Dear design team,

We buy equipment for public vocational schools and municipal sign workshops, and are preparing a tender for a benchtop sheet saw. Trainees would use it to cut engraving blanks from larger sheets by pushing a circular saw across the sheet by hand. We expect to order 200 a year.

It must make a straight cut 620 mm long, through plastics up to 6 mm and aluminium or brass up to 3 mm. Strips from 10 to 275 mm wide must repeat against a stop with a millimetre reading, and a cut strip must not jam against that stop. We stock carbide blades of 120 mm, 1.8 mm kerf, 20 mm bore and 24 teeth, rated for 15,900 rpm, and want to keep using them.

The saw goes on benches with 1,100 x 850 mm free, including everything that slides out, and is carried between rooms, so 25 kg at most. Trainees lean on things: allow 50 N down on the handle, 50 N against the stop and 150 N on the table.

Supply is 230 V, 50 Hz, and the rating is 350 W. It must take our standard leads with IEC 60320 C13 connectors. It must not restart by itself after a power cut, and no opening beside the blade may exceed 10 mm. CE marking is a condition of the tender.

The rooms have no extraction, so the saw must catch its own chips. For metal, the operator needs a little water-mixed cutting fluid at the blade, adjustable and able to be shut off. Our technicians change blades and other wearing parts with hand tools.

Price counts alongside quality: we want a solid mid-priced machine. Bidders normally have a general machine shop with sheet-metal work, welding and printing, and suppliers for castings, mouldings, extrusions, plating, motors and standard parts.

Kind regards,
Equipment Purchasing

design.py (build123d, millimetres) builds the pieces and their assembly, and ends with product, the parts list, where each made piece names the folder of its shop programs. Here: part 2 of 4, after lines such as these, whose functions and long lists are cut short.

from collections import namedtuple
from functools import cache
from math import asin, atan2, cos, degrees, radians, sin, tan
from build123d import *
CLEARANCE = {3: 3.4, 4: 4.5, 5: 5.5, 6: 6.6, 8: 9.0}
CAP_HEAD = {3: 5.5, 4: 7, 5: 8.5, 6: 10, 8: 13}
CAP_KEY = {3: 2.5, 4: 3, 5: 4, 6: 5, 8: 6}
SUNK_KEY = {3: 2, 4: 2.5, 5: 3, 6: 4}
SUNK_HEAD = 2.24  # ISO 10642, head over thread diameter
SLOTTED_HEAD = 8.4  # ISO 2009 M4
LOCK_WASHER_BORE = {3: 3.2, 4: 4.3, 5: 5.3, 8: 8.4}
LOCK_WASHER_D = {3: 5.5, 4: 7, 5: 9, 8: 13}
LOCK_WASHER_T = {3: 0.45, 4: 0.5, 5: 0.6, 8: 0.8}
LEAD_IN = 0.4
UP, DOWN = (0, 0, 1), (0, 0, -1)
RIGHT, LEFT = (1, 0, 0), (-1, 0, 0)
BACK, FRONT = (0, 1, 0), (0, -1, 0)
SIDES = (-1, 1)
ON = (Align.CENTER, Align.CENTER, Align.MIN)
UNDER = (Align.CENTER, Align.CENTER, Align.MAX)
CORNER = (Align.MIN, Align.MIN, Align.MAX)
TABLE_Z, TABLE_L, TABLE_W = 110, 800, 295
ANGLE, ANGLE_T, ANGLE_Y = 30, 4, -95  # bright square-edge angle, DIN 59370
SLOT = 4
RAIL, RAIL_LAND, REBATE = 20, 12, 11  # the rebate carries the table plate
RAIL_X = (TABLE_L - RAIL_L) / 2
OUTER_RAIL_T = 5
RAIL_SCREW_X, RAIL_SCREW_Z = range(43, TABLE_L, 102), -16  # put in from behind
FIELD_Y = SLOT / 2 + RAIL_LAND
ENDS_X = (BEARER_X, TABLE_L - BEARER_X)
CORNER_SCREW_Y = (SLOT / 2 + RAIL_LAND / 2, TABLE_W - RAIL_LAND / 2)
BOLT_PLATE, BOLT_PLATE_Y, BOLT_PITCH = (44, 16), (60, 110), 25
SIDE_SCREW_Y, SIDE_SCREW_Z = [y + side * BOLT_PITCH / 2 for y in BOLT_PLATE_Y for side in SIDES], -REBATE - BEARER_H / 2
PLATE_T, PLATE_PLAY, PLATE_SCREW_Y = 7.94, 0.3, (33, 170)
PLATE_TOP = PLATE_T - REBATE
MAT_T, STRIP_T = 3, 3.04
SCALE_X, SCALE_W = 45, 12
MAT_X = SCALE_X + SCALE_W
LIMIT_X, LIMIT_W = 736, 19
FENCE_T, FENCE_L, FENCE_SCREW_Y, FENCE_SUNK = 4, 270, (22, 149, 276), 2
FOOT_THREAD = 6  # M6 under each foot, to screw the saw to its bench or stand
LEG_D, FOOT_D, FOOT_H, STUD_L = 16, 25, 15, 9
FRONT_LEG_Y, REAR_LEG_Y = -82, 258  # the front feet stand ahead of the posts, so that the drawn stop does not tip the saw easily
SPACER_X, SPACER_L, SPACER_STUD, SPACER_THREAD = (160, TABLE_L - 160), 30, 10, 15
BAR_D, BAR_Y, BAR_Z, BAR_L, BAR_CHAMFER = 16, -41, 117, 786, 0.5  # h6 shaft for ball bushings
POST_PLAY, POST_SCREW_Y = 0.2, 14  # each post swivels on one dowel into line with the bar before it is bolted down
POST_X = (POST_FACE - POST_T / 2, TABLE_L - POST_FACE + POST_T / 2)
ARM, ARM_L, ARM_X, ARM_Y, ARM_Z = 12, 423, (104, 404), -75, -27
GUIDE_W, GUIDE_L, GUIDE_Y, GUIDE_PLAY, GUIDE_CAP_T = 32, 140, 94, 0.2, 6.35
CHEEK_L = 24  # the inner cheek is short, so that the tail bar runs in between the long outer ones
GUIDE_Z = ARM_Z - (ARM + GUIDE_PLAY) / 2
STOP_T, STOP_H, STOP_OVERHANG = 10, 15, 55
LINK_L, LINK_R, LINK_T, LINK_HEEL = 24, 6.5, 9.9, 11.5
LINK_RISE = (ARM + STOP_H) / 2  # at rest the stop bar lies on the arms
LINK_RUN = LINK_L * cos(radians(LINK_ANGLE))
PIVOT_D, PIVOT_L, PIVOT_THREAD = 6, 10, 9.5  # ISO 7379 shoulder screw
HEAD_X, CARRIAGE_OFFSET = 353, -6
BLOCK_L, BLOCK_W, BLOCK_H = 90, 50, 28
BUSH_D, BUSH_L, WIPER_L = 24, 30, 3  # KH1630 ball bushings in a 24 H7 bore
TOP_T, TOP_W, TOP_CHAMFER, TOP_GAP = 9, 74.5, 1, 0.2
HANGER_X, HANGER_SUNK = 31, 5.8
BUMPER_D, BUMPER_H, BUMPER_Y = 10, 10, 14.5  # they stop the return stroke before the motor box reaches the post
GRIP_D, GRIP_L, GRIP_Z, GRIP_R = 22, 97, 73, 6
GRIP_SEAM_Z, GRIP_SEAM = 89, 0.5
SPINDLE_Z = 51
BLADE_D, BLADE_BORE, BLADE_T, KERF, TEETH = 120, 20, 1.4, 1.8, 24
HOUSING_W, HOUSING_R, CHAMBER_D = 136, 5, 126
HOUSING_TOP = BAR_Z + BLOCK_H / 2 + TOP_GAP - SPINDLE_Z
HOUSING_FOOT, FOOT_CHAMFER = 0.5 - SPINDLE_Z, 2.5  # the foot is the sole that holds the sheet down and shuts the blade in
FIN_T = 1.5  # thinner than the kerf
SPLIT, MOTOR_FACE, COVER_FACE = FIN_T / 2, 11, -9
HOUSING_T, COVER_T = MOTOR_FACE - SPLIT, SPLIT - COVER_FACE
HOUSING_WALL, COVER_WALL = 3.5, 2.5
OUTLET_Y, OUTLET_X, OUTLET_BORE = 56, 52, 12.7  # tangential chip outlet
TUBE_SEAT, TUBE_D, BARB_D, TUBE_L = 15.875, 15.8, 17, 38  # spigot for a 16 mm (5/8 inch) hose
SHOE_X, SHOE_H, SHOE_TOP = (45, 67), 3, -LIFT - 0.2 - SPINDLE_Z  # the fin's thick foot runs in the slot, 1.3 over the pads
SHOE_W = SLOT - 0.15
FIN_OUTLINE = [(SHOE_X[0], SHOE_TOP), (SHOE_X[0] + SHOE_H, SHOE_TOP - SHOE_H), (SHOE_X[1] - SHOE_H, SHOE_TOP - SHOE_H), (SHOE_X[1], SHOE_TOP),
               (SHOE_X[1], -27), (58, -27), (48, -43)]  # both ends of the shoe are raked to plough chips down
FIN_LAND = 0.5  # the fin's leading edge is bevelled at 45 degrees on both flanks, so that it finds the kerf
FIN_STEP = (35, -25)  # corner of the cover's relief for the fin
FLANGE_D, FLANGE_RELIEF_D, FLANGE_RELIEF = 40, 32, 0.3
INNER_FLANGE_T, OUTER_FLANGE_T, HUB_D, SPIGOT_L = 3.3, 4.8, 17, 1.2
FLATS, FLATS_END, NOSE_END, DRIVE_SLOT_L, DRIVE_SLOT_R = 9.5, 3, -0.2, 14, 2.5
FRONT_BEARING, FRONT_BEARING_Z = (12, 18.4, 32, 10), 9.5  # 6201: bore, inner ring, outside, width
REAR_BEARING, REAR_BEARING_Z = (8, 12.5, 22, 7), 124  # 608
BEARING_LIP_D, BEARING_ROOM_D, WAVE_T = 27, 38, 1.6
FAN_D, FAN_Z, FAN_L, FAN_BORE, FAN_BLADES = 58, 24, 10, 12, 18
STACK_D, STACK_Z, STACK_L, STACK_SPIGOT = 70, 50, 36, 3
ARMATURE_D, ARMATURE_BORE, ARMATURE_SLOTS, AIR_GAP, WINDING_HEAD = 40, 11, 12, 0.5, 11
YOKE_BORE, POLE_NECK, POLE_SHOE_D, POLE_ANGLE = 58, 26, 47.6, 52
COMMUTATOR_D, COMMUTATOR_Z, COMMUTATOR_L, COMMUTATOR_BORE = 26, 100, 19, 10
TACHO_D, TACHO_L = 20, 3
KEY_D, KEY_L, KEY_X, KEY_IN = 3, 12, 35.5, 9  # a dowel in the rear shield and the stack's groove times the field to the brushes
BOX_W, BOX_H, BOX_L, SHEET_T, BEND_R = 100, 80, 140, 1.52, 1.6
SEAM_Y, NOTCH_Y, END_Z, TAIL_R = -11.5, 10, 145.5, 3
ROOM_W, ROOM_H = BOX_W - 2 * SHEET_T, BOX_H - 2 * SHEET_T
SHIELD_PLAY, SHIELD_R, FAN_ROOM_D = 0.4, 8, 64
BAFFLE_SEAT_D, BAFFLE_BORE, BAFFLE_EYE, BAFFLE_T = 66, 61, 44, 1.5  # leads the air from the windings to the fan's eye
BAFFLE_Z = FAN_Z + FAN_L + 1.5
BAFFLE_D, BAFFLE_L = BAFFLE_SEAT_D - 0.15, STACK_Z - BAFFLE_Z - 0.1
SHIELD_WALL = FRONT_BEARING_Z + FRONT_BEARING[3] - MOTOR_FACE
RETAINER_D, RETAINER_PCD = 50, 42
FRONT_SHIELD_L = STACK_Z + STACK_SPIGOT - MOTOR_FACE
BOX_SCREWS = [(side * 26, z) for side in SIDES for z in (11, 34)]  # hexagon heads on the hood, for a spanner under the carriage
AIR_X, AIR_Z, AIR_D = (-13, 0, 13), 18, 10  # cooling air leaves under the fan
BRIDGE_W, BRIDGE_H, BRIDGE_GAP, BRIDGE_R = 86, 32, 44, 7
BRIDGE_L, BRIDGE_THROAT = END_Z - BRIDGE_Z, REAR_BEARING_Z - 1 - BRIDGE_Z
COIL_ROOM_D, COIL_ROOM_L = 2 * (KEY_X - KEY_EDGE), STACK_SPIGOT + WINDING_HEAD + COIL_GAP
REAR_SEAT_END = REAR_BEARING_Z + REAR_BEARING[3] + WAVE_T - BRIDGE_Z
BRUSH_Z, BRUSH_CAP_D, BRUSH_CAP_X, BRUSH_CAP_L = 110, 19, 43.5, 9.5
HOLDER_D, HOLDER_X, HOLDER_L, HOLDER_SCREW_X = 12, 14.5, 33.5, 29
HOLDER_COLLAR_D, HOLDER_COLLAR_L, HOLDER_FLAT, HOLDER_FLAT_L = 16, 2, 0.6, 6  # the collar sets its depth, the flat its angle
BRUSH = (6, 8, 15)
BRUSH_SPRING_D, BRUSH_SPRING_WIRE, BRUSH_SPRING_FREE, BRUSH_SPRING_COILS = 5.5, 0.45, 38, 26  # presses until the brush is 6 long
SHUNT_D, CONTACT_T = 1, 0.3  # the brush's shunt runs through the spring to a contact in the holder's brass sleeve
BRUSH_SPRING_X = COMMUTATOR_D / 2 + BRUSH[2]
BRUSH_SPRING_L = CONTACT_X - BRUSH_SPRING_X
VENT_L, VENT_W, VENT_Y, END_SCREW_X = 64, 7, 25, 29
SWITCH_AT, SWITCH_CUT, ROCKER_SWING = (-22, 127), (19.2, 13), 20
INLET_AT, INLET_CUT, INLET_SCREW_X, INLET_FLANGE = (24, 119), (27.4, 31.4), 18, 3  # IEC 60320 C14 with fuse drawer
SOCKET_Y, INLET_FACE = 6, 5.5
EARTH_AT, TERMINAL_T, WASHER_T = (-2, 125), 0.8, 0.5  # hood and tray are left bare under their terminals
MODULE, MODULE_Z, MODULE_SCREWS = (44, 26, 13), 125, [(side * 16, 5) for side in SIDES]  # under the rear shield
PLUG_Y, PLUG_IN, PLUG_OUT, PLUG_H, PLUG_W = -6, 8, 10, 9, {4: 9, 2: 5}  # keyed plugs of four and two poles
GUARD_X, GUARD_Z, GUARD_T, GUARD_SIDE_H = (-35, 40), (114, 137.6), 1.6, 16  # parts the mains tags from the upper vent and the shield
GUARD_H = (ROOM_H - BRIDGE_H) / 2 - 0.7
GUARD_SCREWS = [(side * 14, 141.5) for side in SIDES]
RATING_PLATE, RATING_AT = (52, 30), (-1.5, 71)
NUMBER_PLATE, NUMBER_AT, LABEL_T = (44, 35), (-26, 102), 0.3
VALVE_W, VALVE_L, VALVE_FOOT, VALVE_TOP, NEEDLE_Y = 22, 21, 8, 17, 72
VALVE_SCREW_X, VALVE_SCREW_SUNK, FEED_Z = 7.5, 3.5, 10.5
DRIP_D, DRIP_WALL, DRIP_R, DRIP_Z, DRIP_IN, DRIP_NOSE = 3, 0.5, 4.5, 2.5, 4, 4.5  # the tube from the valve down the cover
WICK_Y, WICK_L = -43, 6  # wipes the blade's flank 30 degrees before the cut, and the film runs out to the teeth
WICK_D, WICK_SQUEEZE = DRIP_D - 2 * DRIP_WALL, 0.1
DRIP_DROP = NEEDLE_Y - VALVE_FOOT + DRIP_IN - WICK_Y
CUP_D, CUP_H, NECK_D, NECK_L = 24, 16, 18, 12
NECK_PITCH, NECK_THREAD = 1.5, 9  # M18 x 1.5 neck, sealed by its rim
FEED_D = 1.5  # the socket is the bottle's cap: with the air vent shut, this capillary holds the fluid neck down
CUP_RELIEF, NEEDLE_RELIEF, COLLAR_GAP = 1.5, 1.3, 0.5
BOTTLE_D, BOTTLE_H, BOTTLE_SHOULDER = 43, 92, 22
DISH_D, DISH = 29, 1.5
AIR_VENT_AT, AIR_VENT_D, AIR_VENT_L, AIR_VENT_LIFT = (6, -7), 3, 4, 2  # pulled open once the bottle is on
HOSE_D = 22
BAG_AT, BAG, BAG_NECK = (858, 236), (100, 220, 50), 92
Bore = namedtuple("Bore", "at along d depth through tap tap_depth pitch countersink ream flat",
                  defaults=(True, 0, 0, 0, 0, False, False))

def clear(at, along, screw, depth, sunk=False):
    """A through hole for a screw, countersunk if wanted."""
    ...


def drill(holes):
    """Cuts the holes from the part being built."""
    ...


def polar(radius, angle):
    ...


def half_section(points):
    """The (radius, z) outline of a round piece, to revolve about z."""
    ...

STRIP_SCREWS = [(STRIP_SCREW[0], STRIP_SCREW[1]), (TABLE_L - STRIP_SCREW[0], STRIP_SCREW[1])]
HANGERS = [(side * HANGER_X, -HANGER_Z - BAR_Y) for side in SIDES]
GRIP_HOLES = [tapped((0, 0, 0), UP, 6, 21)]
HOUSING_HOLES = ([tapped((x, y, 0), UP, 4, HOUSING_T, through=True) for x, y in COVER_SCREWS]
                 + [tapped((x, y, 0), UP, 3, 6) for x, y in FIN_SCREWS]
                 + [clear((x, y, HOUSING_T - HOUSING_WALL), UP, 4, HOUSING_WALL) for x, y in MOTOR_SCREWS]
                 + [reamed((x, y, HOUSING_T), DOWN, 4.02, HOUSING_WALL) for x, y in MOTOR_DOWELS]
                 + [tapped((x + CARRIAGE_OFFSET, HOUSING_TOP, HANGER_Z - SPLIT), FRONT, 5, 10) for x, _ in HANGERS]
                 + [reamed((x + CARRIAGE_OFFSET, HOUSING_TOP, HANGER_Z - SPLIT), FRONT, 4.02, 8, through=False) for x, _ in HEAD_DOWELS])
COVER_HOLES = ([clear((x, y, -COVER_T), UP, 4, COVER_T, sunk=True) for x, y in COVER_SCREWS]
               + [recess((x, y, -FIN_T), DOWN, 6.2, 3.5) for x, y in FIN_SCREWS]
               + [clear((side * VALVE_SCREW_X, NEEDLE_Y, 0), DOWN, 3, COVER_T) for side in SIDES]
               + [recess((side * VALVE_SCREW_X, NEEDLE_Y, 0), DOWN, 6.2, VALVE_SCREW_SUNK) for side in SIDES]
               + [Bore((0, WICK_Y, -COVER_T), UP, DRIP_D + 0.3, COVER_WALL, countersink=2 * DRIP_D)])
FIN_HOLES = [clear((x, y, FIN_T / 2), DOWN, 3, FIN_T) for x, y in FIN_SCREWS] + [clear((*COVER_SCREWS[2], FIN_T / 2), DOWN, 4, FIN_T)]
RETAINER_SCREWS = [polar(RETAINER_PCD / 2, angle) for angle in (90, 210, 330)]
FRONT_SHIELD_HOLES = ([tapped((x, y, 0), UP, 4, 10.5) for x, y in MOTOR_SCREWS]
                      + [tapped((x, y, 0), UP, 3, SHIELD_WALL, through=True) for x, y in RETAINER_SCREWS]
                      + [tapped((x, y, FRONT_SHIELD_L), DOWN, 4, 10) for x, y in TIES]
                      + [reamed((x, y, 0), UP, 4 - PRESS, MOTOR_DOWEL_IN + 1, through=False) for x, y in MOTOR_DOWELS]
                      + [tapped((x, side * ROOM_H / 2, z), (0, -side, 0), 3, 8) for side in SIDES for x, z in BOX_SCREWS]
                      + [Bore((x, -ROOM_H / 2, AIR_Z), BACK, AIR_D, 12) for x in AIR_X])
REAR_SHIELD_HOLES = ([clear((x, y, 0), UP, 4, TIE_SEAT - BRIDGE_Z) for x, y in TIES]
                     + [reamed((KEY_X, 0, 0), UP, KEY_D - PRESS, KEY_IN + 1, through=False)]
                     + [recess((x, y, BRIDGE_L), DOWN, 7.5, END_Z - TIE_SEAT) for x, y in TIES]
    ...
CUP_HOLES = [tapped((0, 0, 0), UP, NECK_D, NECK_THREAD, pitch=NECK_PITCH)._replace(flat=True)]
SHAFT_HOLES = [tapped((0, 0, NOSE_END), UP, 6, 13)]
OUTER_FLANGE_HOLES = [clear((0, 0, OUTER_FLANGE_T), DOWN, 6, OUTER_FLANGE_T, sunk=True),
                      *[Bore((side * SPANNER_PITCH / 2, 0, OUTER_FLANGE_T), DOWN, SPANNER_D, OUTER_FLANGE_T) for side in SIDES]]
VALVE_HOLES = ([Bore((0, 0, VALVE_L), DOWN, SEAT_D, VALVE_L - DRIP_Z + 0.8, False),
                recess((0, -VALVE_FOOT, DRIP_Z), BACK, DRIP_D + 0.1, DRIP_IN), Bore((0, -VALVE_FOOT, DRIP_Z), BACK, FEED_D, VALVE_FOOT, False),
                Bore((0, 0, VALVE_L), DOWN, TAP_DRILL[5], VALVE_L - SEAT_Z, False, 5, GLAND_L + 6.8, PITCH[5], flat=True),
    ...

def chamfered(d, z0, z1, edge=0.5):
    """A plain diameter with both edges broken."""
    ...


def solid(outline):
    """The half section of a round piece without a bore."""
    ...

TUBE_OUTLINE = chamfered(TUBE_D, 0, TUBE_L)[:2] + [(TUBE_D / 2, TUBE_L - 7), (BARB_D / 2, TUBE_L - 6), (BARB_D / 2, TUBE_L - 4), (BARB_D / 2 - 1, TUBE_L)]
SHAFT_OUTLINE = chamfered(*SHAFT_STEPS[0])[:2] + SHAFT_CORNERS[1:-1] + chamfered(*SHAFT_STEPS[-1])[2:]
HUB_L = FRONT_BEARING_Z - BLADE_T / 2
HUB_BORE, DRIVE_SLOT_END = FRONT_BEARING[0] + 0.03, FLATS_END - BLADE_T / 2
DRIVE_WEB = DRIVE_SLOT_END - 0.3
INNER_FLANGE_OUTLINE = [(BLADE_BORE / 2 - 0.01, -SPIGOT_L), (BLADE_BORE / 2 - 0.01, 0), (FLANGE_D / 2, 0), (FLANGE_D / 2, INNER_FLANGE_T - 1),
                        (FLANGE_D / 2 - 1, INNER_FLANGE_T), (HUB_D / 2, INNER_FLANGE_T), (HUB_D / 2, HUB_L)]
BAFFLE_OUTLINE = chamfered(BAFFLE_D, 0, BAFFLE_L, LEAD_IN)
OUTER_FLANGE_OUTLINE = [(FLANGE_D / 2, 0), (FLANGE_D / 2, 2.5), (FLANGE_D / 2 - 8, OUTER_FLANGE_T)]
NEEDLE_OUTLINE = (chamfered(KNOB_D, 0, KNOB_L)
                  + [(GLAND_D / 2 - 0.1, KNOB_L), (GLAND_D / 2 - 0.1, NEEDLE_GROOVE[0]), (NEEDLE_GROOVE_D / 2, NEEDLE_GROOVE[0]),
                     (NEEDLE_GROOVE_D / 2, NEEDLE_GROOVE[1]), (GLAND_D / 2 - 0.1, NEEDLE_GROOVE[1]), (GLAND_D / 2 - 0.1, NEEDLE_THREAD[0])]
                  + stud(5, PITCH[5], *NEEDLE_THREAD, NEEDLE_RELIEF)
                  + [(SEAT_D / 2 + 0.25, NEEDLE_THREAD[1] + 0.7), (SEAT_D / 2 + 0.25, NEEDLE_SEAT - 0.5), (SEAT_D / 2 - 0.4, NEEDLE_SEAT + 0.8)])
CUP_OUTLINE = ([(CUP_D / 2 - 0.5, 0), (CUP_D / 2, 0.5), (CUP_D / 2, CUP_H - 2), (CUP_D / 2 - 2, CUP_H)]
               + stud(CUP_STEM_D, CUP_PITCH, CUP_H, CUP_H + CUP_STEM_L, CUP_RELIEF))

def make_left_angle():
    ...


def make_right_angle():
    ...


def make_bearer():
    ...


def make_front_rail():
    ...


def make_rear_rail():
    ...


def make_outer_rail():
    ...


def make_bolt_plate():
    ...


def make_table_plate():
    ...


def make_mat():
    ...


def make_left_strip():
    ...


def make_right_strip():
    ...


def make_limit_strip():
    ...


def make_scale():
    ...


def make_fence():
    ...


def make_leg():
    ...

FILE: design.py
def make_grip():
    with BuildPart() as grip:
        Cylinder(GRIP_D / 2, GRIP_L, align=ON)
        fillet(grip.edges().sort_by(Axis.Z)[-1], GRIP_R)
        with BuildSketch(Plane.XY.offset(GRIP_SEAM_Z)):
            Circle(GRIP_D)
            Circle(GRIP_D / 2 - GRIP_SEAM, mode=Mode.SUBTRACT)
        extrude(amount=GRIP_SEAM, mode=Mode.SUBTRACT)
        drill(GRIP_HOLES)
    return grip.part


# ---------------------------------------------------------------- blade housing
def housing_outline():
    with BuildSketch() as outline, Locations((0, (HOUSING_TOP + HOUSING_FOOT) / 2)):
        RectangleRounded(HOUSING_W, HOUSING_TOP - HOUSING_FOOT, HOUSING_R)
    return outline.sketch


def cut_outlet():
    """Half of the chip passage and of the tube's seat lies in each half of the housing."""
    with Locations(Plane((0, OUTLET_Y, 0), x_dir=BACK, z_dir=RIGHT)):
        Cylinder(OUTLET_BORE / 2, HOUSING_W / 2, align=ON, mode=Mode.SUBTRACT)
        with Locations((0, 0, OUTLET_X)):
            Cylinder(TUBE_SEAT / 2, TUBE_L, align=ON, mode=Mode.SUBTRACT)
            Sphere(TUBE_SEAT / 2, arc_size2=0, align=UNDER, mode=Mode.SUBTRACT)


def make_blade_housing():
    with BuildPart() as housing:
        extrude(housing_outline(), HOUSING_T)
        Cylinder(CHAMBER_D / 2, HOUSING_T - HOUSING_WALL, align=ON, mode=Mode.SUBTRACT)
        Hole(BEARING_LIP_D / 2)
        with Locations((0, 0, FRONT_BEARING_Z - SPLIT)):  # the 6201 sits in the front shield alone, and is clamped by this lip
            Cylinder(BEARING_ROOM_D / 2, HOUSING_T, align=ON, mode=Mode.SUBTRACT)
        with BuildSketch(Plane.YZ), Locations((HOUSING_FOOT, HOUSING_T)):
            RegularPolygon(FOOT_CHAMFER, 4)
        extrude(amount=HOUSING_W, both=True, mode=Mode.SUBTRACT)
        cut_outlet()
        drill(HOUSING_HOLES)
    return housing.part


def make_blade_cover():
    with BuildPart() as cover:
        extrude(housing_outline(), -COVER_T)
        Cylinder(CHAMBER_D / 2, COVER_T - COVER_WALL, align=UNDER, mode=Mode.SUBTRACT)
        with Locations((FIN_STEP[0], HOUSING_FOOT, 0)):
            Box(HOUSING_W / 2, FIN_STEP[1] - HOUSING_FOOT, FIN_T, align=CORNER, mode=Mode.SUBTRACT)
        cut_outlet()
        drill(COVER_HOLES)
    return cover.part


def make_outlet_tube():
    with BuildPart() as tube:
        revolve(solid(TUBE_OUTLINE), Axis.Z)  # bonded into the housing, so that it stays when the cover is off
        Hole(OUTLET_BORE / 2)
    return tube.part


def fin_outline():
    with BuildSketch() as outline:
        Polygon(*FIN_OUTLINE, align=None)
    return outline.sketch


def make_guide_fin():
    toe, knee = Vector(FIN_OUTLINE[0]), Vector(FIN_OUTLINE[-1])
    with BuildPart() as fin:
        extrude(fin_outline(), SHOE_W / 2, both=True)
        with Locations([(0, SHOE_TOP, side * (FIN_T + SHOE_W) / 2) for side in SIDES]):
            Box(2 * HOUSING_W, -SHOE_TOP, SHOE_W, align=(Align.CENTER, Align.MIN, Align.CENTER), mode=Mode.SUBTRACT)
        with BuildSketch(Plane(toe, x_dir=UP, z_dir=knee - toe)):  # bevels of the leading edge
            Polygon((FIN_LAND / 2, 0), (SHOE_W, 0), (SHOE_W, SHOE_W - FIN_LAND / 2), align=None)
            mirror(about=Plane.YZ)
        extrude(amount=HOUSING_W, both=True, mode=Mode.SUBTRACT)
        drill(FIN_HOLES)
    return fin.part


# ---------------------------------------------------------------- drip feed
def make_valve_block():
    with BuildPart() as block:
        with Locations((0, (VALVE_TOP - VALVE_FOOT) / 2)):
            Box(VALVE_W, VALVE_TOP + VALVE_FOOT, VALVE_L, align=ON)
        drill(VALVE_HOLES)
    return block.part


def make_drip_needle():
    with BuildPart() as needle:
        revolve(solid(NEEDLE_OUTLINE), Axis.Z)
    return needle.part


def make_bottle_socket():
    with BuildPart() as socket:
        revolve(solid(CUP_OUTLINE), Axis.Z)
        Hole(FEED_D / 2)
        drill(CUP_HOLES)
    return socket.part


def make_drip_tube():
    with BuildPart() as tube:
        with BuildLine(Plane.YZ) as path:
            FilletPolyline((DRIP_DROP, 0), (0, 0), (0, DRIP_R + DRIP_NOSE), radius=DRIP_R)
        with BuildSketch(Plane.XZ.offset(-DRIP_DROP)):
            Circle(DRIP_D / 2)
            Circle(WICK_D / 2, mode=Mode.SUBTRACT)
        sweep(path=path.line)
    return tube.part


# ---------------------------------------------------------------- motor
def make_front_shield():
    with BuildPart() as shield:
        with BuildSketch():
            RectangleRounded(ROOM_W - SHIELD_PLAY, ROOM_H, SHIELD_R)
        extrude(amount=FRONT_SHIELD_L)
        Hole(FRONT_BEARING[2] / 2)
        with Locations((0, 0, FRONT_SHIELD_L)):
            Cylinder(FAN_ROOM_D / 2, FRONT_SHIELD_L - SHIELD_WALL, align=UNDER, mode=Mode.SUBTRACT)
            Cylinder(BAFFLE_SEAT_D / 2, STACK_Z + STACK_SPIGOT - BAFFLE_Z, align=UNDER, mode=Mode.SUBTRACT)
            Cylinder(STACK_D / 2, STACK_SPIGOT, align=UNDER, mode=Mode.SUBTRACT)
        rims = shield.edges().filter_by(GeomType.CIRCLE).group_by(Axis.Z)
        chamfer([rims[end].sort_by(SortBy.RADIUS)[-1] for end in (0, -1)], LEAD_IN)
        drill(FRONT_SHIELD_HOLES)
    return shield.part


def make_bearing_retainer():
    with BuildPart() as retainer:
        with BuildSketch():
            Circle(RETAINER_D / 2)
            Circle(BEARING_LIP_D / 2, mode=Mode.SUBTRACT)
            with Locations(RETAINER_SCREWS):
                Circle(CLEARANCE[3] / 2, mode=Mode.SUBTRACT)
        extrude(amount=SHEET_T)
    return retainer.part


def make_fan_baffle():
    with BuildPart() as baffle:
        revolve(solid(BAFFLE_OUTLINE), Axis.Z)
        with Locations((0, 0, BAFFLE_L)):
            CounterBoreHole(BAFFLE_EYE / 2, BAFFLE_BORE / 2, BAFFLE_L - BAFFLE_T)
    return baffle.part


def make_rear_shield():
    with BuildPart() as shield:
        Box(BRIDGE_W, BRIDGE_H, BRIDGE_L, align=ON)
        with BuildSketch(Plane.XZ):
            RectangleRounded(BRIDGE_GAP, 2 * BRIDGE_THROAT, BRIDGE_R)
        extrude(amount=BRIDGE_H, both=True, mode=Mode.SUBTRACT)
        Cylinder(STACK_D / 2, STACK_SPIGOT, align=ON, mode=Mode.SUBTRACT)
        Cone(STACK_D / 2 + LEAD_IN, STACK_D / 2, LEAD_IN, align=ON, mode=Mode.SUBTRACT)
        Cylinder(COIL_ROOM_D / 2, COIL_ROOM_L, align=ON, mode=Mode.SUBTRACT)
        Cylinder(REAR_BEARING[2] / 2, REAR_SEAT_END, align=ON, mode=Mode.SUBTRACT)
        with Locations((0, 0, BRIDGE_THROAT)):
            Cone(REAR_BEARING[2] / 2 + LEAD_IN, REAR_BEARING[2] / 2, LEAD_IN, align=ON, mode=Mode.SUBTRACT)
        drill(REAR_SHIELD_HOLES)
    return shield.part


def make_terminal_guard():
    left, width, length = GUARD_X[0], GUARD_X[1] - GUARD_X[0], GUARD_Z[1] - GUARD_Z[0]
    with BuildPart() as guard:  # z is up from the rear shield, and y toward the blade
        with Locations((left, 0.3 - END_Z)):
            Box(width, END_Z - 0.3 - GUARD_Z[0], GUARD_T, align=Align.MIN)
        with Locations((left, -GUARD_Z[1])):
            Box(width, GUARD_T, GUARD_H, align=Align.MIN)
        with Locations([(x, -GUARD_Z[1]) for x in (left, GUARD_X[1] - GUARD_T)]):
            Box(GUARD_T, length, GUARD_SIDE_H, align=Align.MIN)
        drill([clear((x, -z, 0), UP, 3, GUARD_T) for x, z in GUARD_SCREWS])
    return guard.part


def make_shaft():
    with BuildPart() as shaft:
        revolve(solid(SHAFT_OUTLINE), Axis.Z)  # knurled under fan, armature, commutator and tacho ring
        with Locations([(0, side * FLATS, FLATS_END) for side in SIDES]):
            Box(2 * FLATS, FLATS, FLATS, align=UNDER, mode=Mode.SUBTRACT)
        drill(SHAFT_HOLES)
    return shaft.part


def make_inner_flange():
    with BuildPart() as flange:  # its rim slings lubricant away from the bearing
        revolve(solid(INNER_FLANGE_OUTLINE), Axis.Z)
        with Locations((0, 0, DRIVE_WEB)):
            Cylinder(HUB_BORE / 2, HUB_L, align=ON, mode=Mode.SUBTRACT)
        chamfer(flange.edges().filter_by(GeomType.CIRCLE).group_by(Axis.Z)[-1].sort_by(SortBy.RADIUS)[0], LEAD_IN)
        with BuildSketch(Plane.XY.offset(DRIVE_SLOT_END)):  # takes the shaft's two flats
            RectangleRounded(DRIVE_SLOT_L, FLATS + 0.1, DRIVE_SLOT_R)
        extrude(amount=-DRIVE_SLOT_END - SPIGOT_L, mode=Mode.SUBTRACT)
    return flange.part


def make_outer_flange():
    with BuildPart() as flange:
        revolve(solid(OUTER_FLANGE_OUTLINE), Axis.Z)
        Cylinder(FLANGE_RELIEF_D / 2, FLANGE_RELIEF, align=ON, mode=Mode.SUBTRACT)
        drill(OUTER_FLANGE_HOLES)
    return flange.part


def box_half(side):
    """The section of the hood (1) or the tray (-1)."""
    with BuildSketch() as section:
        RectangleRounded(BOX_W, BOX_H, BEND_R + SHEET_T)
        RectangleRounded(ROOM_W, ROOM_H, BEND_R, mode=Mode.SUBTRACT)
        with Locations((0, SEAM_Y + side * (0.15 - BOX_H / 2))):
            Rectangle(2 * BOX_W, BOX_H, mode=Mode.SUBTRACT)
    return section.sketch


def make_motor_hood():
    with BuildPart() as hood:
        extrude(box_half(1), BOX_L)
        with Locations((0, NOTCH_Y, END_Z + SHEET_T - MOTOR_FACE)):
            Box(BOX_W, BOX_H, BOX_L, align=(Align.CENTER, Align.MAX, Align.MIN), mode=Mode.SUBTRACT)
        fillet(hood.edges().filter_by(Axis.X).group_by(Axis.Z)[-1].group_by(Axis.Y)[0], TAIL_R)
        with Locations((0, 0, BRUSH_Z - MOTOR_FACE)):
            Cylinder(BRUSH_CAP_D / 2 + 0.3, 2 * BOX_W, rotation=(0, 90, 0), mode=Mode.SUBTRACT)
        with BuildSketch(Plane((0, BOX_H / 2, -MOTOR_FACE), x_dir=RIGHT, z_dir=FRONT)):
            with Locations(SWITCH_AT):
                Rectangle(*SWITCH_CUT)
            with Locations(INLET_AT):
                RectangleRounded(*INLET_CUT, 1)
                with Locations([(side * INLET_SCREW_X, 0) for side in SIDES]):
                    Circle(CLEARANCE[3] / 2)
            with Locations(EARTH_AT):
                Circle(CLEARANCE[4] / 2)
        extrude(amount=SHEET_T, mode=Mode.SUBTRACT)
        drill([clear((x, BOX_H / 2, z), FRONT, 3, SHEET_T) for x, z in BOX_SCREWS])
    return hood.part


def make_motor_tray():
    with BuildPart() as tray:
        extrude(box_half(-1), BOX_L)
        fillet(tray.edges().filter_by(Axis.X).group_by(Axis.Z)[-1].group_by(Axis.Y)[-1], TAIL_R)
        drill([clear((x, -BOX_H / 2, z), BACK, 3, SHEET_T) for x, z in BOX_SCREWS])
        drill([Bore((x, -BOX_H / 2, AIR_Z), BACK, AIR_D, SHEET_T) for x in AIR_X])
        drill([clear((EARTH_AT[0], -BOX_H / 2, EARTH_AT[1] - MOTOR_FACE), BACK, 4, SHEET_T)])
    return tray.part


def make_end_plate():
    with BuildPart() as plate:
        with BuildSketch():
            RectangleRounded(ROOM_W - SHIELD_PLAY, ROOM_H, 2)
            with Locations([(0, side * VENT_Y) for side in SIDES]):
                SlotOverall(VENT_L, VENT_W, mode=Mode.SUBTRACT)
            with Locations([(side * END_SCREW_X, 0) for side in SIDES]):
                Circle(CLEARANCE[4] / 2, mode=Mode.SUBTRACT)
        extrude(amount=SHEET_T)
    return plate.part


def make_rating_plate():
    with BuildPart() as plate:
        with BuildSketch():
            RectangleRounded(*RATING_PLATE, 2)
        extrude(amount=LABEL_T)
    return plate.part


def make_number_plate():
    with BuildPart() as plate:
        Box(*NUMBER_PLATE, SHEET_T, align=ON)
    return plate.part


def make_brush_spring():
    with BuildPart() as spring:
        Cylinder(BRUSH_SPRING_D / 2, BRUSH_SPRING_L, align=ON)
        Hole(BRUSH_SPRING_D / 2 - BRUSH_SPRING_WIRE)
    return spring.part


# ---------------------------------------------------------------- bought: fasteners and bearings
def hexagon(across_flats, z=0):
    with BuildSketch(Plane.XY.offset(z)) as section:
        RegularPolygon(across_flats / 2, 6, major_radius=False)
    return section.sketch


def shank(d, length, top=0):
    return [(0.4 * d, -length), (d / 2, 0.1 * d - length), (d / 2, top)]


@cache
def make_cap_screw(d, length):
    head = CAP_HEAD[d] / 2
    with BuildPart() as screw:
        revolve(solid(shank(d, length) + [(head, 0), (head, 0.9 * d), (0.9 * head, d)]), Axis.Z)
        extrude(hexagon(CAP_KEY[d], d), -0.55 * d, mode=Mode.SUBTRACT)
    return screw.part


@cache
def make_sunk_screw(d, length):
    head = SUNK_HEAD * d / 2
    with BuildPart() as screw:
        revolve(solid(shank(d, length, d / 2 - head) + [(head, 0)]), Axis.Z)
        extrude(hexagon(SUNK_KEY[d]), -0.44 * d, mode=Mode.SUBTRACT)
    return screw.part


@cache
def make_button_screw(d, length):
    with BuildPart() as screw:
        with BuildSketch(Plane.XZ):
            with BuildLine():
                Polyline((0.4 * d, 0.55 * d), (0, 0.55 * d), (0, -length), *shank(d, length), (0.95 * d, 0), (0.95 * d, 0.08 * d))
                RadiusArc((0.4 * d, 0.55 * d), (0.95 * d, 0.08 * d), d)
            make_face()
        revolve(axis=Axis.Z)
        extrude(hexagon(SUNK_KEY[d], 0.55 * d), -0.33 * d, mode=Mode.SUBTRACT)
    return screw.part


def make_slotted_sunk_screw(d, length):
    with BuildPart() as screw:
        revolve(solid(shank(d, length, (d - SLOTTED_HEAD) / 2) + [(SLOTTED_HEAD / 2, 0)]), Axis.Z)
        Box(3 * d, 0.3 * d, 0.28 * d, align=UNDER, mode=Mode.SUBTRACT)
    return screw.part


def make_slotted_pan_screw(d, length):
    with BuildPart() as screw:
        revolve(solid(shank(d, length) + [(0.98 * d, 0), (0.98 * d, 0.6 * d)]), Axis.Z)
        fillet(screw.edges().sort_by(Axis.Z)[-1], 0.3 * d)
        with Locations((0, 0, 0.6 * d)):
            Box(3 * d, 0.3 * d, 0.28 * d, align=UNDER, mode=Mode.SUBTRACT)
    return screw.part

@cache
def make_hex_screw(d, length):
    with BuildPart() as screw:
        revolve(solid(shank(d, length)), Axis.Z)
        extrude(hexagon(CAP_HEAD[d]), 2 * d / 3)
    return screw.part


def make_set_screw(d, length):
    with BuildPart() as screw:
        revolve(solid(shank(d, length)), Axis.Z)
        extrude(hexagon(d / 2), -0.45 * d, mode=Mode.SUBTRACT)
    return screw.part


def make_pivot_screw():
    shoulder = PIVOT_D / 2 - 0.02
    with BuildPart() as screw:
        revolve(solid(shank(5, PIVOT_THREAD) + [(shoulder, 0), (shoulder, PIVOT_L), (5, PIVOT_L), (5, PIVOT_L + 4), (4.5, PIVOT_L + 4.5)]), Axis.Z)
        extrude(hexagon(3, PIVOT_L + 4.5), -2.5, mode=Mode.SUBTRACT)
    return screw.part


def make_thumb_screw():
    with BuildPart() as screw:
        revolve(solid(shank(6, 12) + [(6, 0), (6, 10)] + chamfered(24, 10, 15)), Axis.Z)
    return screw.part


def make_nut(d):
    with BuildPart() as nut:
        extrude(hexagon(CAP_HEAD[d]), 0.8 * d)
        Hole(d / 2)
    return nut.part


def make_lock_nut(d):
    with BuildPart() as nut:
        extrude(hexagon(CAP_HEAD[d]), 0.8 * d)
        Cylinder(0.45 * CAP_HEAD[d], d + 1, align=ON)
        Hole(d / 2)
    return nut.part


def make_spring_washer():
    with BuildPart() as washer:
        Cylinder(4.5, WASHER_T, align=ON)
        Hole(2.15)
    return washer.part


@cache
def make_lock_washer(d):
    with BuildPart() as washer:
        Cylinder(LOCK_WASHER_D[d] / 2, LOCK_WASHER_T[d], align=ON)
        Hole(LOCK_WASHER_BORE[d] / 2)
    return washer.part


def make_dowel(d, length):
    with BuildPart() as pin:
        revolve(solid(chamfered(d, 0, length, d / 10)), Axis.Z)
    return pin.part


def make_inner_ring(bore, land, outside, width):
    with BuildPart() as ring:
        Cylinder(land / 2, width, align=ON)
        Hole(bore / 2)
        with Locations((0, 0, width / 2)):  # raceway
            Torus((bore + outside) / 4, 0.14 * (outside - bore) + 0.02, mode=Mode.SUBTRACT)
    return ring.part


def make_outer_ring(bore, land, outside, width):
    with BuildPart() as ring:
        revolve(solid(chamfered(outside, 0, width, 0.3)), Axis.Z)
        Hole(land / 2 + 0.3)
        with Locations((0, 0, width / 2)):
            Torus((bore + outside) / 4, 0.14 * (outside - bore))
    return ring.part


def make_wave_washer():
    with BuildPart() as washer:
        Cylinder(REAR_BEARING[2] / 2 - 0.2, WAVE_T, align=ON)
        Hole(8)
    return washer.part


def make_o_ring(bore, cord):
    with BuildPart() as ring:
        Torus((bore + cord) / 2, cord / 2)
    return ring.part


def make_ball_bushing():
    bore = BAR_D / 2 + 0.01
    with BuildPart() as bushing:
        revolve(half_section([(bore + 1, 0), *chamfered(BUSH_D, 0, BUSH_L, 0.8), (bore + 1, BUSH_L), (bore, BUSH_L - 3), (bore, 3)]), Axis.Z)
    return bushing.part


def make_wiper():
    lip = BAR_D / 2 - 0.4  # stretched over the bar
    with BuildPart() as wiper:
        revolve(half_section([(lip + 1.5, 0), (BUSH_D / 2, 0), (BUSH_D / 2, WIPER_L), (lip, WIPER_L), (lip, WIPER_L - 0.8)]), Axis.Z)
    return wiper.part


def make_grease_nipple():
    with BuildPart() as nipple:
        extrude(hexagon(7), 2)
        revolve(solid(shank(6, 6) + [(3, 3), (2.4, 3.6)]), Axis.Z)
        with Locations((0, 0, 3.6)):
            Cone(0.6, 2, 1.4, align=UNDER, mode=Mode.SUBTRACT)
    return nipple.part


def make_bumper():
    with BuildPart() as bumper:
        Cone(0.42 * BUMPER_D, BUMPER_D / 2, BUMPER_H, align=UNDER)
    return bumper.part


def make_foot():
    with BuildPart() as foot:
        Cylinder(FOOT_D / 2, FOOT_H, align=UNDER)
        fillet(foot.edges().sort_by(Axis.Z)[-1], 4)
        Cylinder(3, STUD_L, align=ON)
        with Locations((0, 0, -FOOT_H)):
            Cylinder(3, FOOT_THREAD, align=ON, mode=Mode.SUBTRACT)
    return foot.part


# ---------------------------------------------------------------- bought: blade and motor parts
def carbide_tip(side):
    """The cutting face, top bevelled to one side, and the relieved back of a tip."""
    rim, half = BLADE_D / 2, side * KERF / 2
    face = [(rim - 5, 0, -half), (rim - 0.3, 0, -half), (rim, 0, half), (rim - 5, 0, half)]
    back = [(min(x, rim - 0.6) if z * side > 0 else min(x, rim - 0.9), 2, 0.9 * z) for x, _, z in face]
    return [Face(Wire.make_polygon(corners)) for corners in (face, back)]


def make_blade():
    rim, pitch = BLADE_D / 2, 360 / TEETH
    tooth = [(rim - 6, -4), (rim - 7.5, -2.5), (rim - 7.5, -1), (rim - 6, 0.5), (rim - 1.2, 0.5), (rim - 3, pitch - 6)]
    tips = [Solid.make_loft([face.outer_wire() for face in carbide_tip(side)], ruled=True) for side in SIDES]
    with BuildPart() as blade:
        with BuildSketch():
            Polygon(*[polar(r, k * pitch + angle) for k in range(TEETH) for r, angle in tooth], align=None)
            Circle(BLADE_BORE / 2, mode=Mode.SUBTRACT)
        extrude(amount=BLADE_T / 2, both=True)
        for k, tip in enumerate(tips):
            with PolarLocations(0, TEETH // 2, start_angle=k * pitch):
                add(tip)
    return blade.part


def make_fan():
    with BuildPart() as fan:
        Cylinder(FAN_D / 2, 1.5, align=ON)
        Cylinder(FAN_BORE / 2 + 3, FAN_L, align=ON)
        with PolarLocations(FAN_D / 2 - 6.2, FAN_BLADES):
            Box(12, 1.2, FAN_L, align=ON)
        Hole(FAN_BORE / 2)
    return fan.part


def armature_slots():
    with BuildSketch() as slots, PolarLocations(ARMATURE_D / 2 - 6.5, ARMATURE_SLOTS):
        SlotOverall(8, 3.6)
    return slots.sketch


def make_armature():
    with BuildPart() as stack:
        Cylinder(ARMATURE_D / 2, STACK_L, align=ON)
        Hole(ARMATURE_BORE / 2)
        extrude(armature_slots(), STACK_L, mode=Mode.SUBTRACT)
        with PolarLocations(ARMATURE_D / 2 - 1.5, ARMATURE_SLOTS):
            Box(4, 1.6, STACK_L, align=ON, mode=Mode.SUBTRACT)
    return stack.part


def make_armature_winding():
    inside, outside, neck = FAN_BORE / 2 + 1, ARMATURE_D / 2 - 2, COMMUTATOR_Z - STACK_Z
    with BuildPart() as winding:
        extrude(armature_slots(), STACK_L)
        revolve(half_section([(inside, 0), (inside, -WINDING_HEAD), (outside - 5, -WINDING_HEAD), (outside, -5), (outside, 0)]), Axis.Z)
        revolve(half_section([(inside, STACK_L), (outside, STACK_L), (outside, STACK_L + 6), (outside - 6, neck), (inside, neck)]), Axis.Z)
    return winding.part


def make_commutator():
    with BuildPart() as commutator:
        Cylinder(COMMUTATOR_D / 2, COMMUTATOR_L, align=ON)
        Cylinder(COMMUTATOR_D / 2 + 1, 2.5, align=ON)
        Hole(COMMUTATOR_BORE / 2)
        with PolarLocations(COMMUTATOR_D / 2 + 0.5, 2 * ARMATURE_SLOTS):
            Box(2.4, 0.5, COMMUTATOR_L, align=ON, mode=Mode.SUBTRACT)
    return commutator.part


def make_tacho_ring():
    with BuildPart() as ring:
        Cylinder(TACHO_D / 2, TACHO_L, align=ON)
        Hole(COMMUTATOR_BORE / 2)
    return ring.part


def pole_sector(inside, outside, turn=0):
    with BuildSketch() as sector:
        Polygon((0, 0), *[polar(STACK_D, 90 + turn + k * POLE_ANGLE) for k in (-1, 0, 1)], align=None)
        Circle(outside / 2, mode=Mode.INTERSECT)
        Circle(inside / 2, mode=Mode.SUBTRACT)
    return sector.sketch


def make_field_stack():
    bore = ARMATURE_D + 2 * AIR_GAP
    with BuildPart() as stack:
        Cylinder(STACK_D / 2 - 0.01, STACK_L, align=ON)
        Hole(YOKE_BORE / 2)
        Box(POLE_NECK, YOKE_BORE + 2, STACK_L, align=ON)
        for turn in (0, 180):
            extrude(pole_sector(bore - 1, POLE_SHOE_D, turn), STACK_L)
        Hole(bore / 2)
        with Locations((KEY_X, 0)):
            Hole(KEY_D / 2 + 0.05)
    return stack.part


def make_field_coil():
    with BuildPart() as coil:
        extrude(pole_sector(POLE_SHOE_D, YOKE_BORE), STACK_L / 2 + WINDING_HEAD, both=True)
        Box(POLE_NECK, STACK_D, STACK_L + 1, mode=Mode.SUBTRACT)
    return coil.part


def make_brush_holder():
    with BuildPart() as holder:
        Cylinder(HOLDER_D / 2, HOLDER_L, align=ON)
        with Locations((0, 0, BRIDGE_W / 2 - HOLDER_X)):
            Cylinder(HOLDER_COLLAR_D / 2 - 0.1, HOLDER_COLLAR_L, align=UNDER)
        with Locations((-HOLDER_D / 2, 0, HOLDER_SCREW_X - HOLDER_X)):
            Box(2 * HOLDER_FLAT, HOLDER_D, HOLDER_FLAT_L, mode=Mode.SUBTRACT)
        Box(BRUSH[0] + 0.1, BRUSH[1] + 0.1, HOLDER_L, align=ON, mode=Mode.SUBTRACT)
    return holder.part


def make_brush():
    with BuildPart() as brush:
        with Locations((0, 0, BRUSH_SPRING_X)):
            Box(BRUSH[0], BRUSH[1], BRUSH[2] + 1, align=UNDER)
        Cylinder(COMMUTATOR_D / 2, 2 * BRUSH[1], rotation=(90, 0, 0), mode=Mode.SUBTRACT)
    return brush.part


def make_brush_contact():
    with BuildPart() as contact:
        Box(BRUSH[0] + 0.1, BRUSH[1] + 0.1, CONTACT_T, align=ON)
    return contact.part


@cache
def make_brush_cap():
    with BuildPart() as cap:
        Cylinder(BRUSH_CAP_D / 2, BRUSH_CAP_L, align=ON)
        chamfer(cap.edges().sort_by(Axis.Z)[-1], 0.6)
        Cylinder(HOLDER_D / 2, HOLDER_X + HOLDER_L - BRUSH_CAP_X, align=ON, mode=Mode.SUBTRACT)
        with Locations((0, 0, BRUSH_CAP_L)):
            Box(1.4, BRUSH_CAP_D - 4, 1.5, align=UNDER, mode=Mode.SUBTRACT)
            with PolarLocations(BRUSH_CAP_D / 2, 30):
                Box(0.8, 0.8, 3, align=UNDER, mode=Mode.SUBTRACT)
    return cap.part


# ---------------------------------------------------------------- bought: electrics, bottle, bag
SWITCH_TABS = [(i * 5, j * 3.5) for i in SIDES for j in SIDES]
INLET_TABS = [(-7, -4), (0, 12), (7, -11)]  # live, earth, neutral


def make_switch():
    with BuildPart() as switch:
        Box(21, 15, 2, align=ON)
        chamfer(switch.edges().group_by(Axis.Z)[-1], 0.6)
        Box(SWITCH_CUT[0] - 0.2, SWITCH_CUT[1] - 0.2, 11, align=UNDER)
        with Locations((0, 0, -SHEET_T)):  # snap barbs behind the panel
            Wedge(SWITCH_CUT[0] + 0.8, 4, 5, 0.5, 0, SWITCH_CUT[0] + 0.3, 5, rotation=(-90, 0, 0), align=(Align.CENTER, Align.MIN, Align.CENTER))
        with Locations((0, 0, 2)):
            Box(16.4, 10.4, 8, align=UNDER, mode=Mode.SUBTRACT)
        Cylinder(1.05, 12, rotation=(90, 0, 0), mode=Mode.SUBTRACT)
        with Locations([(x, y, -11) for x, y in SWITCH_TABS]):
            Box(0.8, 4.8, 6, align=UNDER)
    return switch.part


def make_rocker():
    with BuildPart() as rocker:
        with BuildSketch(Plane.XZ):
            with BuildLine():
                Polyline((-7.2, 5), (-7.6, -1.5), (7.6, -1.5), (7.2, 5))
                ThreePointArc((7.2, 5), (0, 4), (-7.2, 5))
            make_face()
        extrude(amount=5, both=True)
        Cylinder(1, 11.8, rotation=(90, 0, 0))
    return rocker.part


def coupler_outline(play, z):
    """IEC 60320 C13 and C14."""
    x, y = 11.5 + play, 7.8 + play
    with BuildSketch(Plane.XY.offset(z)) as outline, Locations((0, SOCKET_Y)):
        Polygon((-x, -y), (x, -y), (x, y - 4.5), (x - 4.5, y), (4.5 - x, y), (-x, y - 4.5), align=None)
    return outline.sketch


COUPLER_PINS = [(-7, SOCKET_Y - 2, -11), (0, SOCKET_Y + 2, -11), (7, SOCKET_Y - 2, -11)]


def make_inlet():
    with BuildPart() as inlet:
        with BuildSketch() as flange:
            Polygon((-24, 0), (-14, -17), (14, -17), (24, 0), (14, 17), (-14, 17), align=None)
            fillet(flange.vertices(), 3)
        extrude(amount=INLET_FLANGE)
        with BuildSketch():
            RectangleRounded(28, 31.5, 2)
        extrude(amount=INLET_FACE)
        with BuildSketch():
            RectangleRounded(INLET_CUT[0] - 0.4, INLET_CUT[1] - 0.4, 1.5)
        extrude(amount=-14)
        extrude(coupler_outline(0.2, INLET_FACE), -11 - INLET_FACE, mode=Mode.SUBTRACT)
        with BuildSketch(Plane.XY.offset(INLET_FACE)), Locations((0, -9)):  # seam of the fuse drawer
            Rectangle(24, 10)
            Rectangle(23, 9, mode=Mode.SUBTRACT)
        extrude(amount=-1, mode=Mode.SUBTRACT)
        with Locations(COUPLER_PINS):
            Box(2, 4, 13, align=ON)
        with Locations([(x, y, -14) for x, y in INLET_TABS]):
            Box(0.8, 4.8, 5, align=UNDER)
        with Locations([(side * INLET_SCREW_X, 0, INLET_FLANGE) for side in SIDES]):
            CounterSinkHole(CLEARANCE[3] / 2, SUNK_HEAD * 3 / 2, counter_sink_angle=90)
    return inlet.part


BOOT_X, BOOT_L, BOOT_Z = 18, 28, 25


def make_cord_connector():
    with BuildPart() as connector:
        with BuildSketch(Plane.XZ.offset(-SOCKET_Y)):
            Polygon((-12, INLET_FACE), (12, INLET_FACE), (12, 15), (BOOT_X, 18), (BOOT_X, 32), (-5, 33), (-12, 22), align=None)
        extrude(amount=8.5, both=True)
        fillet(connector.edges().filter_by_position(Axis.Z, INLET_FACE + 1, 40), 1.5)
        extrude(coupler_outline(0, INLET_FACE), -10.5 - INLET_FACE)
        with Locations(COUPLER_PINS):
            Box(2, 4, 14, align=ON, mode=Mode.SUBTRACT)
        with Locations(Plane((BOOT_X, SOCKET_Y, BOOT_Z), x_dir=BACK, z_dir=RIGHT)):  # ribbed bend relief
            Cone(6.5, 5, BOOT_L, align=ON)
            with Locations([(0, 0, z) for z in range(8, BOOT_L - 1, 4)]), PolarLocations(7, 4):
                Box(6, 6, 1.6, mode=Mode.SUBTRACT)
    return connector.part


def make_mains_plug():
    with BuildPart() as plug:
        revolve(solid([(5, 0), (7, 20), (18, 34), (18, 52)]), Axis.Z)
        with Locations([(side * 9.5, 0, 52) for side in SIDES]):
            Cylinder(2.4, 19, align=ON)
    return plug.part


def make_ring_terminal(screw):
    with BuildPart() as terminal:
        Cylinder(screw, TERMINAL_T, align=ON)
        Box(3, 10, TERMINAL_T, align=(Align.CENTER, Align.MIN, Align.MIN))
        Hole(screw / 2 + 0.15)
    return terminal.part


def plug_outline(poles, play):
    """One corner is cut off as the key."""
    x, y = PLUG_W[poles] / 2 + play, PLUG_H / 2 + play
    with BuildSketch() as outline:
        Polygon((-x, -y), (x, -y), (x, y - 2), (x - 2, y), (-x, y), align=None)
    return outline.sketch


SOCKETS = {poles: Plane((side * MODULE[0] / 2, PLUG_Y, MODULE[2] / 2), x_dir=(0, side, 0), z_dir=(side, 0, 0)) for poles, side in ((4, -1), (2, 1))}


def make_protection_module():
    with BuildPart() as module:
        Box(*MODULE, align=ON)
        with Locations((0, COMMUTATOR_Z + COMMUTATOR_L + TACHO_L / 2 + 0.7 - MODULE_Z)):  # the tacho's pickup
            Box(6, 2.6, BRIDGE_H / 2 - TACHO_D / 2 - 1, align=UNDER)
        with Locations(MODULE_SCREWS):
            Hole(CLEARANCE[3] / 2)
        for poles, socket in SOCKETS.items():
            extrude(socket * plug_outline(poles, 0.05), -PLUG_IN, mode=Mode.SUBTRACT)
            with Locations(socket * Pos(0, -PLUG_H / 2, -3)):  # window for the latch
                Box(3.2, MODULE[2] - PLUG_H, 2.2, align=(Align.CENTER, Align.MAX, Align.MAX), mode=Mode.SUBTRACT)
    return module.part


def make_plug(poles):
    with BuildPart() as plug:
        extrude(plug_outline(poles, 0), -PLUG_IN)
        Box(PLUG_W[poles] + 1, PLUG_H + 1, PLUG_OUT, align=ON)
        with BuildSketch(Plane.YZ), Locations((-PLUG_H / 2, -3)):  # latch
            Polygon((0, 0), (-0.5, 0), (0, -2), align=None)
        extrude(amount=1.5, both=True)
    return plug.part


def make_bottle():
    def outline(wall):
        r, collar = BOTTLE_D / 2 - wall, NECK_D / 2 + 2 - wall
        with BuildSketch(Plane.XZ) as section:
            Polygon((0, COLLAR_GAP + wall), (collar, COLLAR_GAP + wall), (collar, 3), (r, BOTTLE_SHOULDER), (r, BOTTLE_H - wall), (0, BOTTLE_H - wall), align=None)
            fillet(section.vertices().group_by(Axis.X)[-1], 7 - wall)
        return section.sketch

    with BuildPart() as bottle:
        revolve(outline(0), Axis.Z)
        revolve(outline(1), Axis.Z, mode=Mode.SUBTRACT)
        with Locations((0, 0, COLLAR_GAP)):
            Cylinder(NECK_D / 2, COLLAR_GAP + NECK_THREAD - NECK_PITCH, align=UNDER)
        Cylinder(NECK_D / 2 - 1, NECK_L, align=UNDER)
        Cylinder(NECK_D / 2 - 2.2, 2 * NECK_L, mode=Mode.SUBTRACT)
        with Locations((0, 0, BOTTLE_H)):
            Cone(DISH_D / 2 - DISH, DISH_D / 2 + 1, DISH + 1, align=UNDER)
            Cone(DISH_D / 2 - DISH - 0.5, DISH_D / 2 - 0.5, DISH, align=UNDER, mode=Mode.SUBTRACT)
        with Locations((*AIR_VENT_AT, BOTTLE_H - DISH)):
            Cylinder(AIR_VENT_D, AIR_VENT_L, align=UNDER)
            Cylinder(AIR_VENT_D / 2, AIR_VENT_L, align=UNDER, mode=Mode.SUBTRACT)
    return bottle.part


def make_air_vent():
    stem, bead = AIR_VENT_D / 2, -AIR_VENT_L - AIR_VENT_LIFT
    with BuildPart() as vent:
        revolve(solid([(stem - 0.3, bead - 1.5), (stem + 0.4, bead), (stem, bead), (stem, 0), (stem + 0.5, 0), (stem + 0.5, 0.8), (stem + 1.3, 1.2), (stem + 1.3, 2)]), Axis.Z)
        with Locations((stem, 0, -1)):  # the air groove comes free as it is pulled
            Box(1.2, 0.6, 2 * AIR_VENT_L, align=UNDER, mode=Mode.SUBTRACT)
    return vent.part


def make_wick():
    with BuildPart() as wick:
        Cylinder((WICK_D + WICK_SQUEEZE) / 2, WICK_L, align=UNDER)
    return wick.part


def make_tray_spacer():
    with BuildPart() as spacer:
        extrude(hexagon(10), SPACER_L)
        with Locations((0, 0, SPACER_L)):
            Cylinder(3, SPACER_STUD, align=ON)
        Cylinder(3, SPACER_THREAD, align=ON, mode=Mode.SUBTRACT)
    return spacer.part


def make_thin_thumb_screw():
    with BuildPart() as screw:
        revolve(solid(shank(6, 12) + chamfered(24, 0, 5)), Axis.Z)
    return screw.part


def make_hose_end():
    root = HOUSING_W / 2 + 2 - OUTLET_X
    with BuildPart() as hose:  # as wide as the barb stretches it
        revolve(half_section([(HOSE_D / 2, root), (BARB_D / 2, root), *TUBE_OUTLINE[-2:], (HOSE_D / 2, TUBE_L)]), Axis.Z)
    return hose.part


def make_hose_clip():
    with BuildPart() as clip:
        Cylinder(HOSE_D / 2 + 0.7, 9, align=ON)
        with Locations((HOSE_D / 2, 0, 0)):  # housing of the worm screw
            Box(7, 13, 9, align=(Align.MIN, Align.CENTER, Align.MIN))
        Hole(HOSE_D / 2)
    return clip.part


def make_chip_bag():
    width, length, height = BAG
    with BuildPart() as bag:
        for wall, mode in ((0, Mode.ADD), (1, Mode.SUBTRACT)):
            with BuildPart(mode=mode) as skin:
                with Locations((0, 40 - length / 2, height / 2)):
                    Box(width - 2 * wall, length - 2 * wall, height - 2 * wall)
                fillet(skin.edges(), 22 - wall)
                with Locations((0, 0, BAG_NECK)):
                    Cylinder(HOSE_D / 2 + 2 - 2 * wall, BAG_NECK - height / 2, align=UNDER)
    return bag.part


# ---------------------------------------------------------------- places
TABLE = Pos(0, 0, TABLE_Z)
CARRIAGE = TABLE * Pos(HEAD_X + CARRIAGE_OFFSET, BAR_Y, BAR_Z)
BLOCK_TOP = CARRIAGE * Pos(0, 0, BLOCK_H / 2)
TOP_PLATE = BLOCK_TOP * Pos(0, 0, TOP_GAP)
BRACKET = CARRIAGE * Plane.YZ.offset(BLOCK_L / 2).location
HEAD = TABLE * Pos(HEAD_X, 0, SPINDLE_Z) * Rot(90, 0, 0)
VALVE = HEAD * Pos(0, NEEDLE_Y, COVER_FACE) * Rot(0, 180, 0)
BOTTLE = Pos((VALVE * Pos(0, VALVE_TOP + CUP_H, FEED_Z)).position)
AIR_VENT = BOTTLE * Pos(*AIR_VENT_AT, BOTTLE_H - DISH)
GUIDES = [TABLE * Pos(x, GUIDE_Y, GUIDE_Z) * Rot(0, 0, turn) for x, turn in zip(ARM_X, (0, 180))]
BRUSHES = [HEAD * Plane((0, 0, BRUSH_Z), x_dir=BACK, z_dir=(side, 0, 0)).location for side in SIDES]
EARTHS = [HEAD * Plane((EARTH_AT[0], side * BOX_H / 2, EARTH_AT[1]), x_dir=(side, 0, 0), z_dir=(0, side, 0)).location for side in (1, -1)]
LINKS = [TABLE * Pos(x, ARM_Y, ARM_Z) * Rot(90, 0, 0) for x in ARM_X]
LINK_PLAY = (PIVOT_L - LINK_T) / 2
STOP_BAR = TABLE * Pos(ARM_X[0] + LINK_RUN, ARM_Y, ARM_Z + LINK_RISE)
LOCKS = [TABLE * Pos(x, GUIDE_Y, ARM_Z - ARM / 2 - 12) * Rot(180, 0, 0) for x in ARM_X]
STOP_TRAVEL = (GUIDE_Y + CHEEK_L / 2 - ARM_Y - ARM_L, -SLOT / 2 - OUTER_RAIL_T - ARM_Y - STOP_T)


def facing(way, x, y, z):
    """A place whose z axis points that way."""
    return Plane((x, y, z), z_dir=way).location


POST_SEATS = [TABLE * facing(DOWN, x, BAR_Y + side * POST_SCREW_Y, -ANGLE) for x in POST_X for side in SIDES]
HANGER_SEATS = [TOP_PLATE * Pos(x, y, TOP_T - HANGER_SUNK) for x, y in HANGERS]
HOOD_SEATS = [HEAD * facing(BACK, x, BOX_H / 2, MOTOR_FACE + z) for x, z in BOX_SCREWS]
TRAY_SEATS = [HEAD * facing(FRONT, x, -BOX_H / 2, MOTOR_FACE + z) for x, z in BOX_SCREWS]
END_SEATS = [HEAD * Pos(side * END_SCREW_X, 0, END_Z + SHEET_T) for side in SIDES]


def on_hood(spot, height=0):
    """Upright on top of the motor box."""
    return HEAD * Pos(spot[0], BOX_H / 2 + height, spot[1]) * Rot(-90, 0, 0)


def on_shield(spot, height=0):
    """Upright on top of the rear shield."""
    return on_hood(spot, (BRIDGE_H - BOX_H) / 2 + height)


def under_shield(spot, depth=0):
    """Hanging from the underside of the rear shield."""
    return HEAD * Pos(spot[0], -BRIDGE_H / 2 - depth, spot[1]) * Rot(90, 0, 0)


def point(place, x=0, y=0, z=0):
    return [round(v, 3) for v in (place * Pos(x, y, z)).position]


def copies(name, last, first=1):
    return [f"{name}-{k}" for k in range(first, last + 1)]


def put(names, way=None, travel=40):
    names = [names] if isinstance(names, str) else names
    return {"put": names, "from": way, "travel": travel} if way else {"put": names}


def made(name, material, finish, *threads):
    return {name: {"folder": name.lower().replace(" ", "_"), "material": material, "finish": finish, **({"threads": threads} if threads else {})}}


def bought(name, what, finish, material=None, grams=None, *threads):
    more = {"material": material, "grams": grams, "threads": threads}
    return {name: {"bought": what, "finish": finish, **{key: value for key, value in more.items() if value}}}


def thread(male, d, pitch, z0, z1):
    return {"male": male, "d": d, "pitch": pitch, "from": [0, 0, z0], "to": [0, 0, z1]}


def threads_of(holes):
    return [{"male": False, "d": h.tap, "pitch": h.pitch, "from": h.at, "to": tuple(Vector(h.at) + Vector(h.along) * h.tap_depth)} for h in holes if h.tap]


def wire(colour, *spots):
    """A 0.75 mm2 thin-wall ETFE lead inside the motor box."""
    return {"d": 1.6, "finish": f"{colour} plastic", "through": [["head", point(HEAD, *spot)] for spot in spots]}


def loom(colour, pole, *start):
    """A lead from the switch, down between the rear shield and the hood's left wall, to its pole of the loom plug."""
    z, plug_y, plug_z = 96 - 2.5 * pole, -20.5 - 4 * (pole // 2), MODULE_Z + PLUG_Y - 2 + 4 * (pole % 2)
    return wire(colour, *start, (-38, 23, z + 3), (-45.7, 13, z), (-45.7, -12, z), (-45, plug_y, z + 10), (-41, plug_y, plug_z - 3), (-MODULE[0] / 2 - PLUG_OUT, plug_y, plug_z))


if __name__ == "__main__":
    assembly = Compound(children=[
        *[TABLE * Pos(x, 0, -REBATE) * make_bearer() for x in ENDS_X],  # Bearer
        TABLE * make_left_angle(),  # Left angle-1
        TABLE * Pos(TABLE_L, 0, 0) * Rot(0, 0, 180) * make_right_angle(),  # Right angle-1
        TABLE * Pos(RAIL_X, SLOT / 2, 0) * make_front_rail(),  # Front rail-1
        TABLE * Pos(RAIL_X, TABLE_W - RAIL, 0) * make_rear_rail(),  # Rear rail-1
        TABLE * Pos(RAIL_X, -SLOT / 2 - OUTER_RAIL_T, 0) * make_outer_rail(),  # Outer rail-1
        *[TABLE * facing(BACK, x, SLOT / 2 + RAIL, RAIL_SCREW_Z) * make_cap_screw(4, 25) for x in RAIL_SCREW_X],  # Rail screw
        *[TABLE * facing(DOWN, x, y, -ANGLE) * make_cap_screw(6, 20) for x in ENDS_X for y in CORNER_SCREW_Y],  # Corner screw
        *[TABLE * Plane.YZ.location * Pos(y, SIDE_SCREW_Z, x) * make_bolt_plate() for x in (-SHEET_T, TABLE_L) for y in BOLT_PLATE_Y],  # Bolt plate
        *[TABLE * facing(way, x, y, SIDE_SCREW_Z) * make_hex_screw(6, 12) for way, x in ((LEFT, -SHEET_T), (RIGHT, TABLE_L + SHEET_T)) for y in SIDE_SCREW_Y],  # Side screw
        TABLE * Pos(0, 0, -REBATE) * make_table_plate(),  # Table plate-1
        *[TABLE * Pos(x, y, PLATE_TOP) * make_sunk_screw(5, 16) for x in ENDS_X for y in PLATE_SCREW_Y],  # Plate screw
        TABLE * Pos(MAT_X, FIELD_Y, PLATE_TOP) * make_mat(),  # Mat-1
        TABLE * Pos(0, 0, PLATE_TOP) * make_left_strip(),  # Left strip-1
        TABLE * Pos(TABLE_L, 0, PLATE_TOP) * make_right_strip(),  # Right strip-1
        *[TABLE * Pos(x, y, PLATE_TOP + STRIP_T) * make_sunk_screw(3, 10) for x, y in STRIP_SCREWS],  # Strip screw
        TABLE * Pos(LIMIT_X, FIELD_Y, PLATE_TOP) * make_limit_strip(),  # Limit strip-1
        TABLE * Pos(SCALE_X + SCALE_W / 2, 0, PLATE_TOP) * make_scale(),  # Scale-1
        TABLE * Pos(SCALE_X + SCALE_W / 2, 0, PLATE_TOP + STRIP_T) * make_fence(),  # Fence-1
        *[TABLE * Pos(SCALE_X + SCALE_W / 2, y, PLATE_TOP + STRIP_T + FENCE_T - FENCE_SUNK) * make_slotted_pan_screw(4, 12) for y in FENCE_SCREW_Y],  # Fence screw
        *[Pos(x, y, FOOT_H) * make_leg() for y in (FRONT_LEG_Y, REAR_LEG_Y) for x in ENDS_X],  # Leg
        *[TABLE * Pos(x, FRONT_LEG_Y, ANGLE_T - ANGLE) * make_lock_washer(5) for x in ENDS_X],  # Leg lock washer
